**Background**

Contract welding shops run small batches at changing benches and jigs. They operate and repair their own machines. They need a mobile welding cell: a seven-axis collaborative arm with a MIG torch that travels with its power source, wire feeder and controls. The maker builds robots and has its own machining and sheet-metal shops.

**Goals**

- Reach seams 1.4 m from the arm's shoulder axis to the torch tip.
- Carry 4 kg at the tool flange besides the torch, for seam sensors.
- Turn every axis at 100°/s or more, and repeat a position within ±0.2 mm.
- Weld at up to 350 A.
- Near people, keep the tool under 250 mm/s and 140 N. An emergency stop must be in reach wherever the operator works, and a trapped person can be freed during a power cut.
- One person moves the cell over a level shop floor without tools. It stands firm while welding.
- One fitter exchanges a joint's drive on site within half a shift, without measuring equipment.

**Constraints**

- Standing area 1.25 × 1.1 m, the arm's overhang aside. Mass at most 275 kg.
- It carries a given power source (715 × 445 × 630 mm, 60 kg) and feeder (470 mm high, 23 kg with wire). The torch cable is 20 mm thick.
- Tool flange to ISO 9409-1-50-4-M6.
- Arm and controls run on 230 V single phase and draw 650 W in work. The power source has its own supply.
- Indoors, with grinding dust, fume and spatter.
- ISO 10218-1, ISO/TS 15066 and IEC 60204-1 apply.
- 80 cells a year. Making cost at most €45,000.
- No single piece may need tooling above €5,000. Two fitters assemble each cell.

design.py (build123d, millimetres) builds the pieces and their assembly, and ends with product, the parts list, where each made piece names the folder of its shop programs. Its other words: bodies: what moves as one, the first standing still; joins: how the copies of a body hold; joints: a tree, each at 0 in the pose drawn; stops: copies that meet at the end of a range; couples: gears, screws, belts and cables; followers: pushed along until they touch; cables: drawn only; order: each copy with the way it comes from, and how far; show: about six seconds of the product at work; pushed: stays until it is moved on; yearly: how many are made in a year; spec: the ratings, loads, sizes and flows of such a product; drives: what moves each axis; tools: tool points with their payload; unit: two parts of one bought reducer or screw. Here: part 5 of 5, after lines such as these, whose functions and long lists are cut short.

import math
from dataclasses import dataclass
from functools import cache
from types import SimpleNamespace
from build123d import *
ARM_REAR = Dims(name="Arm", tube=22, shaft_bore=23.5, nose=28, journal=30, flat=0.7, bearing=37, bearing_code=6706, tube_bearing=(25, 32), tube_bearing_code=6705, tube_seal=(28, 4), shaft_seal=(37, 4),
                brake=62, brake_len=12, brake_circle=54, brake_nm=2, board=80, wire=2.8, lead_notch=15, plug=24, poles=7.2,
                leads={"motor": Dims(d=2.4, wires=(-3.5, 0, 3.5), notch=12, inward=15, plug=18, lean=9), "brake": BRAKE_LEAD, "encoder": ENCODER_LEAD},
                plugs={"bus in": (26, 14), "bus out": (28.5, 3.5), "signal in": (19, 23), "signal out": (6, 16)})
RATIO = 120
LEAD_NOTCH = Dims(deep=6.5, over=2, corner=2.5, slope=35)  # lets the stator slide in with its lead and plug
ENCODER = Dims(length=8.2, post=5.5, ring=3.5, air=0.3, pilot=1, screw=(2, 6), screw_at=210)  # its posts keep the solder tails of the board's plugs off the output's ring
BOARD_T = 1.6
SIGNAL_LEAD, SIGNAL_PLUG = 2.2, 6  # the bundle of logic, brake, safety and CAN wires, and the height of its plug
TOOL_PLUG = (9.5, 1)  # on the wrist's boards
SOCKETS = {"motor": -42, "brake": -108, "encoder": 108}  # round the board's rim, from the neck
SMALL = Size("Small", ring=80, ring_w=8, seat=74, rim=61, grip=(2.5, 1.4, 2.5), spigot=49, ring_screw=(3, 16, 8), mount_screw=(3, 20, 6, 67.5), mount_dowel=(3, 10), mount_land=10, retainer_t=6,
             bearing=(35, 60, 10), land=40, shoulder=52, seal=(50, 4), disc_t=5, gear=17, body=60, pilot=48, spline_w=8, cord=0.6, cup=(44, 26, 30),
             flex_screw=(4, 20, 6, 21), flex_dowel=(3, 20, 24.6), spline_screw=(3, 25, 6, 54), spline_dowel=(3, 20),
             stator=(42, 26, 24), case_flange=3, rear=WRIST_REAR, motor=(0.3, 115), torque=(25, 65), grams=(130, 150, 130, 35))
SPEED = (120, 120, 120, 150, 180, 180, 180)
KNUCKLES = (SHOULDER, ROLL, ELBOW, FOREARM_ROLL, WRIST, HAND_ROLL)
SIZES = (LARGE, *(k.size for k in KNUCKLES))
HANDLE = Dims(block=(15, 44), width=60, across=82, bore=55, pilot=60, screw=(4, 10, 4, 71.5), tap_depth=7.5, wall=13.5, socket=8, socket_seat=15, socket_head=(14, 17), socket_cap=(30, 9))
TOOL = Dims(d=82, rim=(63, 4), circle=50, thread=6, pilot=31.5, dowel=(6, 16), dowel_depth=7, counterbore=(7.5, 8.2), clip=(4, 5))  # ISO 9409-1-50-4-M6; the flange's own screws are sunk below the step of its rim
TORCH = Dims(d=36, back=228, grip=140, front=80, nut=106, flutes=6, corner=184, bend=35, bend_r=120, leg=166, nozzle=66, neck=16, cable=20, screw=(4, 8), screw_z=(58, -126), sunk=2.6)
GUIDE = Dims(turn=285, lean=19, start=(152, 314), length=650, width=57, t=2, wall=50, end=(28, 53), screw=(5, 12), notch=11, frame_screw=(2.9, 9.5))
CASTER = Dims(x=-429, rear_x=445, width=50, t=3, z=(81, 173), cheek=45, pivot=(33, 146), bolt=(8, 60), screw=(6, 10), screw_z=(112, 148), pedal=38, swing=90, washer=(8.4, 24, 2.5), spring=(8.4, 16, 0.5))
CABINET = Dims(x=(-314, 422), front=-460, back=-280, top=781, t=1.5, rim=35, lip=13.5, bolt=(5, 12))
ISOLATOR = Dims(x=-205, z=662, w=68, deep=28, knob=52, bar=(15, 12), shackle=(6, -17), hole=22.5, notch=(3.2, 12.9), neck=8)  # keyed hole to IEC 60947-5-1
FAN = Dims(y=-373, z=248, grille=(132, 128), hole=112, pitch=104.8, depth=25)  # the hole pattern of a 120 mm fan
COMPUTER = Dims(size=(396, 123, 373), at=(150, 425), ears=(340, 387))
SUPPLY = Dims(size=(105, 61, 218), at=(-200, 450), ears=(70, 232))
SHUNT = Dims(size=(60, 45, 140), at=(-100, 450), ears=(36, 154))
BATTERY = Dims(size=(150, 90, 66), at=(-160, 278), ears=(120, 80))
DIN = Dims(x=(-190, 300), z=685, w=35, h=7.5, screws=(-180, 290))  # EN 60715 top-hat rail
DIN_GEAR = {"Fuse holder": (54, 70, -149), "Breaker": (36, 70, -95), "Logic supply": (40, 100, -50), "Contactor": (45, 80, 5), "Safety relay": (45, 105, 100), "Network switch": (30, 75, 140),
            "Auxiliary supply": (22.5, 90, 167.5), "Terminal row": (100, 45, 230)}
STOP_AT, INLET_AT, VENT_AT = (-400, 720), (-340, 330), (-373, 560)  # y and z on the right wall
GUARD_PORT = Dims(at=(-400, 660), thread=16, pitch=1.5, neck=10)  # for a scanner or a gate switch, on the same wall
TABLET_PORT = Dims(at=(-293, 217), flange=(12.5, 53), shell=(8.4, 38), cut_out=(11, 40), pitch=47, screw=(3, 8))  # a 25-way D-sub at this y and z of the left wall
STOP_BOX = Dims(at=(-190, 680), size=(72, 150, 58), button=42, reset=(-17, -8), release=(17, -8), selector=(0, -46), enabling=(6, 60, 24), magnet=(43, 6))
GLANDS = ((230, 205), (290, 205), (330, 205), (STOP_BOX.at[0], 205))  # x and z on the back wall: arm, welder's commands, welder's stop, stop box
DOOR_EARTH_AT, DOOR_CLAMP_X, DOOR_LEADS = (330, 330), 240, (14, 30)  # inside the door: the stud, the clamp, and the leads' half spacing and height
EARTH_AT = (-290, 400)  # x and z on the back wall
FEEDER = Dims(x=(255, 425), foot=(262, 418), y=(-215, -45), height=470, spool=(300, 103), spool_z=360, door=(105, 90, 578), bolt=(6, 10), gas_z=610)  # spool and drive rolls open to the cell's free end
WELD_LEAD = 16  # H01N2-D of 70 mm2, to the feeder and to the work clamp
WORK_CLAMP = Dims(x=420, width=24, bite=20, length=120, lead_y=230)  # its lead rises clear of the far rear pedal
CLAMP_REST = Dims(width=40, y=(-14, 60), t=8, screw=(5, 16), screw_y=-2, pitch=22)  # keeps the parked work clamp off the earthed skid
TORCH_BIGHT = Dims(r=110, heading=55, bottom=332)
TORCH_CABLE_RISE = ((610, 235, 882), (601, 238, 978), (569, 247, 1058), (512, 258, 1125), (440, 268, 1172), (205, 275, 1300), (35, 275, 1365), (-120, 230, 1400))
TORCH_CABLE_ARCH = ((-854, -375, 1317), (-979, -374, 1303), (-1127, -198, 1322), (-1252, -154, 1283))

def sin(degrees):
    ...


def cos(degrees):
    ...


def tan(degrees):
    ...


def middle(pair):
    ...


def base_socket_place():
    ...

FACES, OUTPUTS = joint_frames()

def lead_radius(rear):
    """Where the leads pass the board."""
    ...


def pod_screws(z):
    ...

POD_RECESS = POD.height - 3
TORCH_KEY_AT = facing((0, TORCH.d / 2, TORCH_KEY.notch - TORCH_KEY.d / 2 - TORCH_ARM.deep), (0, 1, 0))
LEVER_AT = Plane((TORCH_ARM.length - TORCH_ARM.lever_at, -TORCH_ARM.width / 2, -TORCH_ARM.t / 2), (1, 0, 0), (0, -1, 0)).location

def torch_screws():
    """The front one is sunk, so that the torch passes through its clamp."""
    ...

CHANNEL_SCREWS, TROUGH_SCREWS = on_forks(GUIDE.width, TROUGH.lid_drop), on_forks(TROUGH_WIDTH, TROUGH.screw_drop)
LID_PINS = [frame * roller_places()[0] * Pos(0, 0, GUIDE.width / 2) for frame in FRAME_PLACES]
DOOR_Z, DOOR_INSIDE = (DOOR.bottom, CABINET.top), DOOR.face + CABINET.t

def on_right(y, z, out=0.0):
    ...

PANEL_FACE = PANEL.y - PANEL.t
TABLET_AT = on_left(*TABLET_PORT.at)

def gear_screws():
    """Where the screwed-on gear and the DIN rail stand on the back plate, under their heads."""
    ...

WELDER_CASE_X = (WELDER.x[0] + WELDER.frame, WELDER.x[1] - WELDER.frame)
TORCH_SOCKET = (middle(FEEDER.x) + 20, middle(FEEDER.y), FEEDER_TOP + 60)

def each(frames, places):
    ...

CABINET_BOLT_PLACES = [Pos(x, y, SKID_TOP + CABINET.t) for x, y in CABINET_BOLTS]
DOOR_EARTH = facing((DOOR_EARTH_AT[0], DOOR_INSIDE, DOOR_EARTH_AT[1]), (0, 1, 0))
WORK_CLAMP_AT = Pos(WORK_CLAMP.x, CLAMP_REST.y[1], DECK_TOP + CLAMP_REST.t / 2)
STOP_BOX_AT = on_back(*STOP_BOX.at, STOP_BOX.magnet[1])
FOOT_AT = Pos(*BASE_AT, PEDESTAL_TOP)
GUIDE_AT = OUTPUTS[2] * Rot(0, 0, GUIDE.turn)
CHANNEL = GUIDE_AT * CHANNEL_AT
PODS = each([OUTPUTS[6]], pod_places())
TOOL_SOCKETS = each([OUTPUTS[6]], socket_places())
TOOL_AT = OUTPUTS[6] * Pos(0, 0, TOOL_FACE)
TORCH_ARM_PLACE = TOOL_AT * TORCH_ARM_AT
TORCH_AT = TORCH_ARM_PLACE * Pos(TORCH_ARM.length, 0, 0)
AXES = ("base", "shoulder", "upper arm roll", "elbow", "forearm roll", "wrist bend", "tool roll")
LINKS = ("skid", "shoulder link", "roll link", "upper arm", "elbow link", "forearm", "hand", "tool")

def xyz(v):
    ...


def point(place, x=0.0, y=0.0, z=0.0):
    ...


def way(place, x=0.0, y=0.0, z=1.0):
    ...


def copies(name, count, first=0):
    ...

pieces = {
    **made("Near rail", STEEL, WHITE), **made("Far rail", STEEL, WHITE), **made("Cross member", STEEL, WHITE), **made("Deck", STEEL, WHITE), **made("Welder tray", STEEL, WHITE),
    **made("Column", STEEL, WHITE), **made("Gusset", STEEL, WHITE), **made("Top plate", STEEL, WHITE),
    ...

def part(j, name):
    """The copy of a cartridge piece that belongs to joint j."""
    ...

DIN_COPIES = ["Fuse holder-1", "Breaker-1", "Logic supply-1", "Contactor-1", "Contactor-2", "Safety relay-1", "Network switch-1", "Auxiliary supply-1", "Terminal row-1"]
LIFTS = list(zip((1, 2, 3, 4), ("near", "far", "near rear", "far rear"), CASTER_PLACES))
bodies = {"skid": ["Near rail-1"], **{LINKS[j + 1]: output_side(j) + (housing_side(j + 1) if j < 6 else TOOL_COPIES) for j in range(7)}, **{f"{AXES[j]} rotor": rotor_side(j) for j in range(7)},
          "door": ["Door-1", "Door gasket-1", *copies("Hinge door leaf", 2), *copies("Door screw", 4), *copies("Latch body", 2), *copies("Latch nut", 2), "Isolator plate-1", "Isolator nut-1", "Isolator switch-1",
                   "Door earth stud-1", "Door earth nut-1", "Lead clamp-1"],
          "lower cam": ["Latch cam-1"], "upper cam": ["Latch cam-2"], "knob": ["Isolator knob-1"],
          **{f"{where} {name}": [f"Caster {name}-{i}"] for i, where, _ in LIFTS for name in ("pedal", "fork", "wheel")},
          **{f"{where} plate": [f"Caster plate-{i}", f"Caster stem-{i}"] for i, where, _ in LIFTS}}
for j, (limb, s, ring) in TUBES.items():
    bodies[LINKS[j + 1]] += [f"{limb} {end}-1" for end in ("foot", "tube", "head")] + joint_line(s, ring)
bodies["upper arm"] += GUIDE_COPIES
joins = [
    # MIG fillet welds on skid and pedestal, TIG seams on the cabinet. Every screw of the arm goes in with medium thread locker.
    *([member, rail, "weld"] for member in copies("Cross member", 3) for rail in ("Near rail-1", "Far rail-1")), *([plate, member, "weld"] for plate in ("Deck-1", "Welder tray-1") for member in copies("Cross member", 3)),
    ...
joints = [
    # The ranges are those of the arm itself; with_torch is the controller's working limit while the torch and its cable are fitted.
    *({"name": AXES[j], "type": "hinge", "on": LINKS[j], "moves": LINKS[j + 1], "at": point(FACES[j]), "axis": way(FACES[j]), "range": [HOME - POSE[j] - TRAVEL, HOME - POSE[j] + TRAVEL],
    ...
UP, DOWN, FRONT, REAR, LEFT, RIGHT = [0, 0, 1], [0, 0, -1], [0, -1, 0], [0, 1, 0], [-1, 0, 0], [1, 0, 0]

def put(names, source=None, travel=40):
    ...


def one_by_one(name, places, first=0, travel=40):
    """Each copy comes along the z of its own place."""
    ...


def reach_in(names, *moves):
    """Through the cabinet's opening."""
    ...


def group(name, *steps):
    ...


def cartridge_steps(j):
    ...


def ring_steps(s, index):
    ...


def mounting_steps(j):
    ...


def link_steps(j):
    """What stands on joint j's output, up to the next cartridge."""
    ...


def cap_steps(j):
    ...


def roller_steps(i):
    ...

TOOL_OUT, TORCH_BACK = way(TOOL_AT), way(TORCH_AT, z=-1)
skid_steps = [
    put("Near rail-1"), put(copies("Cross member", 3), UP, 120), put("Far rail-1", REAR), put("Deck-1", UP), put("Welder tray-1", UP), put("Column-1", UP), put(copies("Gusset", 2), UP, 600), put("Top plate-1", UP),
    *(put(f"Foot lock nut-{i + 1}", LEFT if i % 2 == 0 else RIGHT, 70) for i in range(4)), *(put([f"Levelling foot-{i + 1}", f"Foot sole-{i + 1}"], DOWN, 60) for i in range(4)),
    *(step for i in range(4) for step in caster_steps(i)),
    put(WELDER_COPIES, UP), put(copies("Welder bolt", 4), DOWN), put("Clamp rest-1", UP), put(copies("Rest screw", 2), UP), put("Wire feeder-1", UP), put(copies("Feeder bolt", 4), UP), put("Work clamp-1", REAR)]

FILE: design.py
cabinet_steps = [
    group("cabinet", put("Cabinet shell-1"), put("Cabinet floor-1", DOWN), put("Cabinet roof-1", UP), put(copies("Standoff", 4), REAR), put("Earth stud-1", REAR), reach_in("Earth nut-1", [0, -20, 0], [60, 0, 0]),
          put(copies("Cable gland", len(GLANDS)), REAR), reach_in(copies("Gland nut", len(GLANDS)), [0, -20, 0], [0, 0, 60]), put(["Stop button-1", "Mains inlet-1", "Guard socket-1"], RIGHT, 60),
          reach_in([*copies("Panel nut", 2), "Guard nut-1"], [-80, 0, 0]), put("Tablet socket-1", LEFT),
          put(copies("Socket screw", 2), LEFT), reach_in(copies("Socket nut", 2), [16, 0, 0], [0, -60, 0], [60, 0, 60]), put("Filter grille-1", LEFT), reach_in("Fan-1", [80, 0, 0], [0, 0, 60]), reach_in(copies("Fan screw", 4), [80, 0, 0], [0, 0, 60]),
          put("Filter grille-2", RIGHT), reach_in(copies("Vent screw", 4), [-80, 0, 0])),
    put("@cabinet", UP), reach_in(copies("Cabinet washer", 4), [0, 0, 80]), reach_in(copies("Cabinet bolt", 4), [0, 0, 80]),
    group("gear", put("Back plate-1"), put(["Control computer-1", "Motor supply-1", "Shunt regulator-1", "Backup battery-1", "DIN rail-1"], FRONT), put(copies("Gear screw", len(gear_screws())), FRONT), put(DIN_COPIES, FRONT)),
    put("@gear", FRONT, 220), put(copies("Back plate washer", 4), FRONT), put(copies("Back plate screw", 4), FRONT),
    *(put([f"Hinge body leaf-{i}", f"Hinge door leaf-{i}"], FRONT) for i in (1, 2)), reach_in(copies("Hinge screw", 4), [0, 20, 0], [-60, 0, 0]),
    group("door", put("Door-1"), put("Door earth stud-1", REAR), put(["Door earth nut-1", "Door gasket-1", "Lead clamp-1"], REAR), put(["Isolator plate-1", "Isolator knob-1"], FRONT), put("Isolator nut-1", REAR), put("Isolator switch-1", REAR),
          put(copies("Latch body", 2), FRONT), put(copies("Latch nut", 2), REAR), put(copies("Latch cam", 2), REAR)),
    {"put": ["@door"], "path": [[18, 0, 0], [0, -90, 0]]}, put(copies("Door screw", 4), FRONT), put(["Stop box-1", "Stop box magnet-1", "Stop box button-1"], REAR)]
base_steps = [
    # The base has no cap: its board is reached through the foot, with the whole arm lifted off its four bolts.
    *cartridge_steps(0),
    group("base", put("Base foot-1"), put(copies("Seam dowel", 2), UP), put("Base housing-1", UP), put(copies("Seam screw", 6), DOWN, 140), put("Base socket-1", way(FOOT_AT * base_socket_place())), *mounting_steps(0)),
    put(copies("Base dowel", 2), UP), put("@base", UP), put(copies("Base bolt", 4), UP)]
guide_steps = [group("trough", put("Guide trough-1"), *roller_steps(0), *roller_steps(1)), put("@trough", way(GUIDE_AT, 1, 0, 0), 90), *one_by_one("Trough screw", each([CHANNEL], TROUGH_SCREWS))]
lid_steps = [
    # The torch's cable is laid into the open trough first.
    group("lid", put("Guide channel-1"), put(["Roller-1", "Roller-5"], way(CHANNEL, z=-1), 70), *one_by_one("Top roller pin", each([CHANNEL], LID_PINS), travel=70)),
    put("@lid", way(CHANNEL), 90), *one_by_one("Channel screw", each([CHANNEL], CHANNEL_SCREWS))]
tool_steps = [
    group("handle", put("Handle-1"), *one_by_one("Tool socket", TOOL_SOCKETS), *one_by_one("Socket cap", TOOL_SOCKETS[:1]), *one_by_one("Pod", PODS), *one_by_one("Pod screw", each(PODS, pod_screws(0)), travel=60), *one_by_one("Pod button", PODS)),
    put("@handle", TOOL_OUT), *ring_steps(SMALL, 2), *cap_steps(6), put("Tool flange-1", TOOL_OUT), put(copies("Flange screw", 4), TOOL_OUT), put("Tool dowel-1", TOOL_OUT), put("Insulator-1", TOOL_OUT),
    group("torch body", put("Torch body-1"), *one_by_one("Torch screw", each([TORCH_AT], torch_screws())), *one_by_one("Torch key", [TORCH_AT * TORCH_KEY_AT])),
    group("torch", put("Torch arm-1"), put("@torch body", TORCH_BACK, 160), put(["Torch neck-1", "Contact tip-1"], way(TORCH_AT)), put("Cam lever-1", way(TORCH_ARM_PLACE * LEVER_AT))),
    put("@torch", TOOL_OUT), put(copies("Insulating bush", 4), TOOL_OUT), put(copies("Tool screw", 4), TOOL_OUT)]
order = [*skid_steps, *cabinet_steps, *base_steps, *(step for j in range(6) for step in link_steps(j)), *(step for j in range(1, 6) for step in cap_steps(j)), *guide_steps, *tool_steps, *lid_steps]


# ---------------------------------------------------------------- cables
def cable(d, finish, *corners):
    """A cable through corners (body, point), each bent at a radius of three diameters and a little more."""
    line = [Vector(p) for _, p in corners]
    ways = [(b - a).normalized() for a, b in zip(line, line[1:])]
    through = [(corners[0][0], line[0], ways[0])]
    for (body, _), p, before, after in zip(corners[1:], line[1:], ways, ways[1:]):
        reach = 3.05 * d * tan(before.get_angle(after) / 2)
        through += [(body, p - before * reach, before), (body, p + after * reach, after)]
    through.append((corners[-1][0], line[-1], ways[-1]))
    through = [a for a, b in zip(through, through[1:]) if (b[1] - a[1]).dot(a[2]) > 1 or a is through[0]] + through[-1:]
    return {"d": d, "finish": finish, "through": [[body, xyz(p), xyz(w)] for body, p, w in through]}


def on(body, frame, *points):
    return [(body, point(frame, *p)) for p in points]


def wired(d, finish, *points):
    return cable(d, finish, *on("skid", Pos(), *points))


def board_lead(j, name, r, z, slope=0):
    """The wires from the motor, brake or encoder through their notch in the board, and in a bow into their socket."""
    s, lead = SIZES[j], SIZES[j].rear.leads[name]
    out, board = lead_radius(s.rear), s.board_front - BOARD_T
    socket, bow = out - lead.inward, board - lead.plug - 3.05 * lead.d
    start = [(r, 0, z), (out, 0, z - (out - r) * tan(slope))] if r < out else [(out, 0, z)]
    notch = [(out, 0, board)] if lead.lean else []
    corners = [*start, *notch, (out, lead.lean, bow), (socket, 0, bow), (socket, 0, board)]
    return [cable(lead.d, "black rubber", *on(LINKS[j], FACES[j] * Rot(0, 0, SOCKETS[name]) * Pos(0, aside, 0), *corners)) for aside in lead.wires]


def board_leads(j):
    s = SIZES[j]
    return [*board_lead(j, "motor", s.stator[0] / 2 - 1.5, s.stator_back, LEAD_NOTCH.slope), *board_lead(j, "brake", s.rear.brake / 2, s.brake_front - s.rear.brake_len / 2 + 1),
            *board_lead(j, "encoder", s.rear.brake / 2, s.encoder_front - ENCODER.length / 2)]


POLES = {1: "red rubber", -1: "black rubber", 0: "grey rubber"}  # the harness: 48 V, its return, and the bundle of logic, brake, safety and CAN wires


def wire_size(rear, pole):
    return rear.wire if pole else SIGNAL_LEAD


def plug_points(j, pole, end, d):
    """Where a wire turns down into its plug, and where it meets the board."""
    s, rear = SIZES[j], SIZES[j].rear
    (x, y), back = rear.plugs[f"{'bus' if pole else 'signal'} {end}"], s.board_front - BOARD_T
    return (x + pole * rear.poles / 2, y, back - (rear.plug if pole else SIGNAL_PLUG) - 3.05 * d), (x + pole * rear.poles / 2, y, back)


def harness(j, pole):
    """From a board through its cable tube, where the wire has a straight run to twist in, and through the next neck past the motor to the next board."""
    s, k, d = SIZES[j], KNUCKLES[j], wire_size(SIZES[j].rear, pole)
    (over, foot), (next_over, next_foot) = plug_points(j, pole, "out", d), plug_points(j + 1, pole, "in", d)
    x, y = (0.7 if pole else -1) * s.rear.wire, 0.7 * pole * s.rear.wire
    turn = max(k.size.body / 2 + 3 * d, k.neck - 35)
    outer = max(k.size.rear.board / 2 + 2 * d, k.size.stator[0] / 2 + 3 * d, next_over[0] + 6.1 * d)
    return cable(d, POLES[pole], *on(LINKS[j], FACES[j], foot, over, (x, y, over[2]), (x, y, s.board_front + 20)), *on(LINKS[j + 1], FACES[j], (x, y, 0)),
                 *on(LINKS[j + 1], FACES[j + 1], (turn, 4 * pole, -k.face), (outer, 8 + 4 * pole, next_over[2]), next_over, next_foot))


def base_lead(pole):
    """From the base's socket to the first board."""
    d, inside = wire_size(ARM_REAR, pole), FACES[0].inverse() * BASE_PLUG
    (x, y, _), foot = plug_points(0, pole, "in", d)
    return cable(d, POLES[pole], *on("skid", BASE_PLUG, (4 * pole, 0, -10), (4 * pole, 0, -24)), *on("skid", FACES[0], (x, y, inside.position.Z - 4 * pole), foot))


def tool_lead(aside, angle, r, up):
    z = middle(HANDLE.block) + up
    (x, y), back = TOOL_PLUG, SMALL.board_front - BOARD_T
    start = on("hand", FACES[6], (x, y + aside, back), (x, y + aside, back - 9), (up, aside, back - 9), (up, aside, SMALL.board_front + 20))
    return cable(1, "grey rubber", *start, *on("tool", OUTPUTS[6], (0, 0, SMALL.flange_top + 3), (0, 0, z), (r * cos(angle), r * sin(angle), z)))


def torch_bight():
    """Points and ways: up from the feeder's socket, over, down, and up again, all in one upright plane, so that it draws out without a kink."""
    r, drop, at = TORCH_BIGHT.r, TORCH_BIGHT.bottom + TORCH_BIGHT.r - TORCH_SOCKET[2], Pos(*TORCH_SOCKET) * Rot(0, 0, TORCH_BIGHT.heading)
    return [(point(at, x - r * cos(a), 0, z + up * r * sin(a)), way(at, sin(a), 0, up * cos(a))) for x, z, up in ((r, 0, 1), (3 * r, drop, -1)) for a in range(0, 181, 45)]


def torch_cable():
    """Only feeder and torch hold it. It runs freely on the guide's rollers, so that the bight feeds the arch to the wrist as well as the rise to the guide."""
    bight, bight_ways = zip(*torch_bight())
    spots = [*(("skid", p) for p in bight), *(("skid" if i < 5 else "upper arm", p) for i, p in enumerate(TORCH_CABLE_RISE)), *on("upper arm", CHANNEL, (-15, 0, 0), (GUIDE.length + 15, 0, 0)),
             *(("elbow link" if i < 2 else "tool", p) for i, p in enumerate(TORCH_CABLE_ARCH)), ("tool", point(TORCH_AT, z=-TORCH.back))]
    line, guide = [Vector(p) for _, p in spots[len(bight) - 1:]], len(bight) + len(TORCH_CABLE_RISE)
    ways = [*bight_ways, *(xyz(((b - a).normalized() + (c - b).normalized()).normalized()) for a, b, c in zip(line, line[1:], line[2:])), way(TORCH_AT)]
    ways[guide:guide + 2] = 2 * [way(CHANNEL, 1, 0, 0)]
    return {"d": TORCH.cable, "finish": "black rubber", "through": [[body, xyz(p), w] for (body, p), w in zip(spots, ways)]}


def din(name, up, aside=0, out=25):
    """A terminal on top of a unit on the DIN rail, or under it."""
    return Vector(DIN_GEAR[name][2] + aside, PANEL_FACE - out, DIN.z + up * 42)


def boxed(unit, up, aside=0, out=25):
    return Vector(unit.at[0] + aside, PANEL_FACE - out, unit.at[1] + up * unit.size[2] / 2)


def bridge(d, finish, a, b, z):
    """From one terminal to another, by way of the height z."""
    return wired(d, finish, a, (a.X, a.Y, z), (b.X, b.Y, z), b)


def door_lead(aside, *cabinet_side):
    """From the isolator along the door, and in a slack bight past the hinge."""
    y, z = DOOR_INSIDE + DOOR_LEADS[1], ISOLATOR.z + aside
    return cable(8, "black rubber", *on("door", Pos(), (ISOLATOR.x + 24, y, z), (300, y, z), (300, y, 470 + aside)), *on("skid", Pos(), *cabinet_side))


SECOND_CONTACTOR, FUSE_PITCH = DIN_GEAR["Contactor"][0] + 1, DIN_GEAR["Fuse holder"][0] / 3
BASE_PLUG = FOOT_AT * base_socket_place()
# Rails
#   230 V 16 A: mains inlet, door isolator, breaker, then motor supply and logic supply. Earth: inlet to terminal row, from there to the door's and the cabinet's studs, and on to the skid.
#   48 V power, 21 A and 42 A for 5 s: motor supply, 25 A fuse, both contactors in series, terminal row (with the shunt regulator), base socket, then from board to board through the cable tubes.
#     2 x 2.5 mm2 and XT60 plugs to the elbow, and on to the wrist's first XT30 plug; there a 10 A fuse, then 2 x 0.75 mm2 and Micro-Fit plugs, which pass the wrist's tubes.
#     A motor takes 11, 6.3 or 2.4 A rated and 25, 15 or 6.2 A at peak, by an MR30 or a Nano-Fit plug. The computer keeps the sum under 42 A, and the wrist's under 10 A.
#     Its return is the arm's only ground: no thin wire lies beside it. If it breaks, the boards beyond go dead, their brakes close and the safety loop opens.
#   24 V 10 A: logic supply to computer, Ethernet switch, fan and backup battery. The battery feeds the safety relay and the auxiliary supply, for half an hour after a power cut.
#   48 V logic, 0.25 A: auxiliary supply, 0.5 A fuse, terminal row, base socket, then from board to board. No stop cuts it. Each board makes 12 V of it for the gate drivers, and 3.3 V for controllers, encoders and CAN, which has a TVS array at its plugs.
#   48 V enable, 0.75 A: auxiliary supply, 1 A fuse, two contacts of the safety relay in series, terminal row, base socket, then from board to board. It alone feeds the brakes (48 V, 6 or 4 W).
# Each motor, brake and pair of encoders has a lead to its own joint's board. The pod buttons and tool sockets are contacts on four protected inputs of the last board, by an eight-way plug.
# Each board has two controllers with a shunt each. Both read both encoders, and hold the joint's speed and torque against the limits that keep the tool under 250 mm/s and 140 N near people.
#   Either opens the board's solid-state relay in the safety loop, and both report to the safety relay by CAN. A plug in the last board's free socket ends the bus with 120 ohm, and feeds the loop from the logic rail through 4k7.
# The safety relay stops the cell for: the cabinet's button and the stop box, in series in both channels; the guard socket; the enabling switch, in hand guiding and teaching; the safety loop; and the computer.
#   Two contacts open the welder's stop loop at once, which ends arc, wire and gas, while the motors brake the arm on its path. At rest, and after 0.4 s at the latest, two cut the enable rail.
#   The motors hold the arm until the brakes have closed; 0.1 s later two contacts drop the contactors (stop category 1). After a power cut, or a fault of its own, a board shorts its motor, if it can, and closes its brake.
#   The contactors close again only by the box's reset button, and only if their mirror contacts, which run in their coil leads, have closed.
# To free someone, also without mains: with enabling switch and release button held, the relay closes the enable rail alone, and has the board of the picked axis open its brake.
#   Contactors and welder's loop stay open, and the shorted motor lets the link sink only slowly.
# The welder takes its commands from the computer. Its 350 A run by feeder, torch cable and tip through the arc, and back by the work clamp; the leads to feeder and clamp are of 70 mm2, for full duty.
# Wire and gas run from the feeder inside the torch cable. The user brings the two supply cords and the gas hose.
# An axis has its zero where the link key stands in line with its housing's neck; both are keyed, so a new cartridge is mastered on the bench.
# The arm's harness is of loose FEP wires, tied at each board and free to twist; the five signal wires are drawn as one cable
# The work lead and the stop box's lead are drawn without their coils of 5 m
cables = [
    torch_cable(), *(harness(j, pole) for j in range(6) for pole in POLES), *(base_lead(pole) for pole in POLES),
    *(wire for j in range(7) for wire in board_leads(j)),
    *(tool_lead(3 * side + up / 2, 90 * side, HANDLE.across / 2 + POD_RECESS, up) for side in (1, -1) for up in (1, -1)),
    *(tool_lead(side + up / 2, 90 - 90 * side, SMALL.ring / 2 - 8, up) for side in (1, -1) for up in (1, -1)),
    door_lead(-DOOR_LEADS[0], (378, -440, 400), (378, -400, INLET_AT[1]), (378, INLET_AT[0], INLET_AT[1]), (CABINET.x[1] - 14, *INLET_AT)),
    door_lead(DOOR_LEADS[0], (378, -420, 484), (378, -360, 762), (din("Breaker", 1).X, din("Breaker", 1).Y, 762), din("Breaker", 1)),
    bridge(6, "black rubber", din("Breaker", -1, -8), boxed(SUPPLY, 1, 30), 600), bridge(4, "black rubber", din("Breaker", -1, 8), din("Logic supply", -1, -8), 626),
    bridge(6, "red rubber", boxed(SUPPLY, 1, -30, 45), din("Fuse holder", 1, 0, 45), 750), bridge(6, "red rubber", din("Fuse holder", -1, 0, 45), din("Contactor", -1, -10, 45), 622),
    bridge(3, "orange rubber", din("Auxiliary supply", 1, 0, 36), din("Fuse holder", 1, FUSE_PITCH, 36), 754), bridge(3, "orange rubber", din("Fuse holder", 1, FUSE_PITCH, 20), din("Fuse holder", 1, -FUSE_PITCH, 20), 742),
    bridge(3, "orange rubber", din("Fuse holder", -1, FUSE_PITCH, 36), din("Safety relay", -1, -17, 36), 632), bridge(3, "orange rubber", din("Safety relay", 1, 16, 20), din("Terminal row", 1, -40, 20), 744),
    bridge(3, "orange rubber", din("Fuse holder", -1, -FUSE_PITCH, 6), din("Terminal row", -1, -45, 6), 630), bridge(3, "grey rubber", din("Terminal row", -1, -10, 18), din("Safety relay", -1, 8, 18), 631),
    wired(3, "blue rubber", din("Logic supply", -1, -12, 62), (din("Logic supply", -1, -12).X, PANEL_FACE - 62, BATTERY.at[1]), (BATTERY.at[0] + BATTERY.size[0] / 2, PANEL_FACE - 62, BATTERY.at[1])),
    bridge(3, "blue rubber", boxed(BATTERY, 1, 60, 76), din("Safety relay", 1, 0, 60), 756), bridge(3, "blue rubber", din("Safety relay", 1, 14, 54), din("Auxiliary supply", 1, 0, 54), 740),

    wired(4, "yellow rubber", point(on_right(*GUARD_PORT.at), z=-GUARD_PORT.neck), (340, *GUARD_PORT.at), (310, -390, 745), (118, PANEL_FACE - 68, 745), din("Safety relay", 1, 18, 68)),
    wired(3, "blue rubber", din("Safety relay", -1, 0, 58), boxed(COMPUTER, 1, DIN_GEAR["Safety relay"][2] - COMPUTER.at[0], 58)),
    wired(6, "yellow rubber", din("Safety relay", -1, 16, 68), (116, PANEL_FACE - 68, 622), (356, PANEL_FACE - 68, 622), (356, PANEL_FACE - 68, 222), (GLANDS[2][0], -340, 205), (GLANDS[2][0], -238, 205),
          (GLANDS[2][0], -238, 680), (GLANDS[2][0], -4, 680), (400, -4, 680), (400, 100, 680), (WELDER_CASE_X[1], 100, 680)),
    wired(6, "yellow rubber", point(STOP_BOX_AT, 0, -STOP_BOX.size[1] / 2, 40), (GLANDS[3][0], CABINET.back + 40, 205), (GLANDS[3][0], -322, 205), (-59, -322, 205), (-59, -322, 617), (94, -322, 617), din("Safety relay", -1, -6, 28)),
    bridge(6, "red rubber", din("Contactor", 1, -10, 45), din("Contactor", 1, SECOND_CONTACTOR - 10, 45), 750), bridge(6, "red rubber", din("Contactor", -1, SECOND_CONTACTOR, 45), din("Terminal row", -1, -35), 622),
    bridge(4, "red rubber", boxed(SHUNT, 1, 0, 12), din("Terminal row", -1, -20, 12), 628),
    bridge(3, "blue rubber", din("Logic supply", -1, 8, 60), boxed(COMPUTER, 1, -140, 60), 628), bridge(3, "blue rubber", din("Logic supply", 1, 10, 12), din("Network switch", 1, 0, 12), 740),
    bridge(3, "blue rubber", din("Safety relay", -1, -6, 12), din("Contactor", -1, SECOND_CONTACTOR + 12, 12) + Vector(0, -8, 0), 633), bridge(3, "blue rubber", din("Safety relay", 1, -6, 30), din("Contactor", 1, 12, 30), 742),
    bridge(3, "grey rubber", din("Network switch", -1, 0, 50), boxed(COMPUTER, 1, 20, 75), 628), bridge(3, "grey rubber", din("Terminal row", -1, 30), boxed(COMPUTER, 1, 150), 628),
    *(wired(1.6, colour, din("Logic supply", 1, -10, 50 + i), (-60, PANEL_FACE - 50 - i, 745), (-300, FAN.y - i, 745), (-300, FAN.y - i, FAN.z + 59)) for i, colour in ((0, "red rubber"), (3, "black rubber"))),
    cable(3, "green rubber", *on("door", DOOR_EARTH, (0, 0, 12), (0, 0, 30)), *on("skid", Pos(), (385, -440, 290), (400, -318, 290), (400, -318, 764), (262, -318, 764), din("Terminal row", 1, 32, 26))),
    wired(4, "yellow rubber", (CABINET.x[1] - 45, *STOP_AT), (330, STOP_AT[0], STOP_AT[1]), (300, -380, 748), (106, PANEL_FACE - 45, 748), din("Safety relay", 1, 6, 45)),
    wired(4, "grey rubber", point(TABLET_AT, z=-12), (20, PANEL_FACE - 12, TABLET_PORT.at[1]), boxed(COMPUTER, -1, -130, 12)),
    wired(4, "green rubber", (EARTH_AT[0], CABINET.back - 16, EARTH_AT[1]), (EARTH_AT[0], -315, EARTH_AT[1]), (EARTH_AT[0], -315, 772), (270, -315, 772), din("Terminal row", 1, 40, 23)),
    wired(4, "green rubber", (CABINET.x[1] - 14, INLET_AT[0] + 7, INLET_AT[1]), (390, INLET_AT[0] + 7, INLET_AT[1]), (390, -304, INLET_AT[1] + 50), (390, -304, 750), (255, -304, 750), din("Terminal row", 1, 25, 12)),
    wired(8, "black rubber", din("Terminal row", -1, 45, 15), (275, PANEL_FACE - 15, 618), (364, -320, 618), (364, -325, 205), (GLANDS[0][0], -325, 205), (GLANDS[0][0], -230, 205), (240, -228, 420), (228, -30, 640),
          (222, -24, 828), point(BASE_PLUG, z=55), point(BASE_PLUG, z=24)),
    wired(6, "grey rubber", boxed(COMPUTER, -1, 140, 60), (GLANDS[1][0], PANEL_FACE - 60, 205), (GLANDS[1][0], -238, 205), (GLANDS[1][0], -238, 700), (GLANDS[1][0], -12, 700), (405, -12, 700), (405, 120, 700), (WELDER_CASE_X[1], 120, 700)),
    wired(WELD_LEAD, "black rubber", (WELDER_CASE_X[1], 200, 560), (405, 200, 560), (405, FEEDER.y[1], 560)),
    wired(8, "black rubber", (WELDER_CASE_X[1], 170, 510), (405, 170, 510), (405, FEEDER.y[1], 510)),
    wired(WELD_LEAD, "black rubber", (WELDER_CASE_X[1], WORK_CLAMP.lead_y, 330), (WORK_CLAMP.x, WORK_CLAMP.lead_y, 330), point(WORK_CLAMP_AT, 0, WORK_CLAMP.lead_y - CLAMP_REST.y[1], 25), point(WORK_CLAMP_AT, 0, WORK_CLAMP.length, 25)),
    wired(3, "green rubber", (EARTH_AT[0], CABINET.back - 13, EARTH_AT[1] - 3), (EARTH_AT[0], CABINET.back - 13, 300), (EARTH_AT[0] + 12, -330, 215), point(CABINET_BOLT_PLACES[0], 0, 0, 30), point(CABINET_BOLT_PLACES[0], 0, 0, 6))]

APPROACH, LEAVE = (19, 19, -5, -66, 27, 46, -21), (11, 20, -22, -71, 57, 57, -13)
SEAM = ((18, 7, -4, -52, 22, 44, -20), (16, 9, -9, -60, 35, 54, -19), (12, 9, -14, -62, 44, 59, -16), (11, 6, -22, -59, 55, 58, -11))
show = [{"move": {"isolator": 90}, "seconds": 0.4}, {"move": dict(zip(AXES, APPROACH)), "seconds": 1.2}, {"move": dict(zip(AXES, SEAM[0])), "seconds": 0.5},
        *({"move": dict(zip(AXES, spot)), "seconds": 0.9, "steady": True} for spot in SEAM[1:]), {"move": dict(zip(AXES, LEAVE)), "seconds": 0.5}, {"move": dict.fromkeys(AXES, 0), "seconds": 1}]

product = {
    "name": "Mobile welding cobot cell", "yearly": 80, "pieces": pieces, "bodies": bodies, "joins": joins, "joints": joints,
    "couples": [{"follows": f"{axis} motor", "drive": axis, "ratio": -RATIO, "between": [part(j, "wave generator"), part(j, "flexspline")], "unit": True} for j, axis in enumerate(AXES)],
    "drives": [{"joint": axis, "by": [part(j, "stator"), part(j, "rotor")], "rated": s.torque[0], "peak": s.torque[1], "speed": SPEED[j], "brake": True} for j, (axis, s) in enumerate(zip(AXES, SIZES))],
    "tools": [{"on": "Tool flange-1", "at": point(TOOL_AT), "payload_kg": 4}],
    "followers": [{"joint": f"{where} caster plate", "between": [f"Caster plate-{i}", f"Caster pedal-{i}"], "pushed": True} for i, where, _ in LIFTS],
    "stops": [{"joint": f"{where} caster pedal", "at": end, "between": [f"Caster pedal-{i}", f"{stop}-{i}"]} for i, where, _ in LIFTS for end, stop in ((0, "Caster bracket"), (CASTER.swing, "Pedal stop"))],
    "cables": cables, "order": order, "show": show,
    "spec": {"grams": 215000, "volts": 230, "watts": 650, "mates": [["Tool flange-1", f"PCD {TOOL.circle}"]]}}
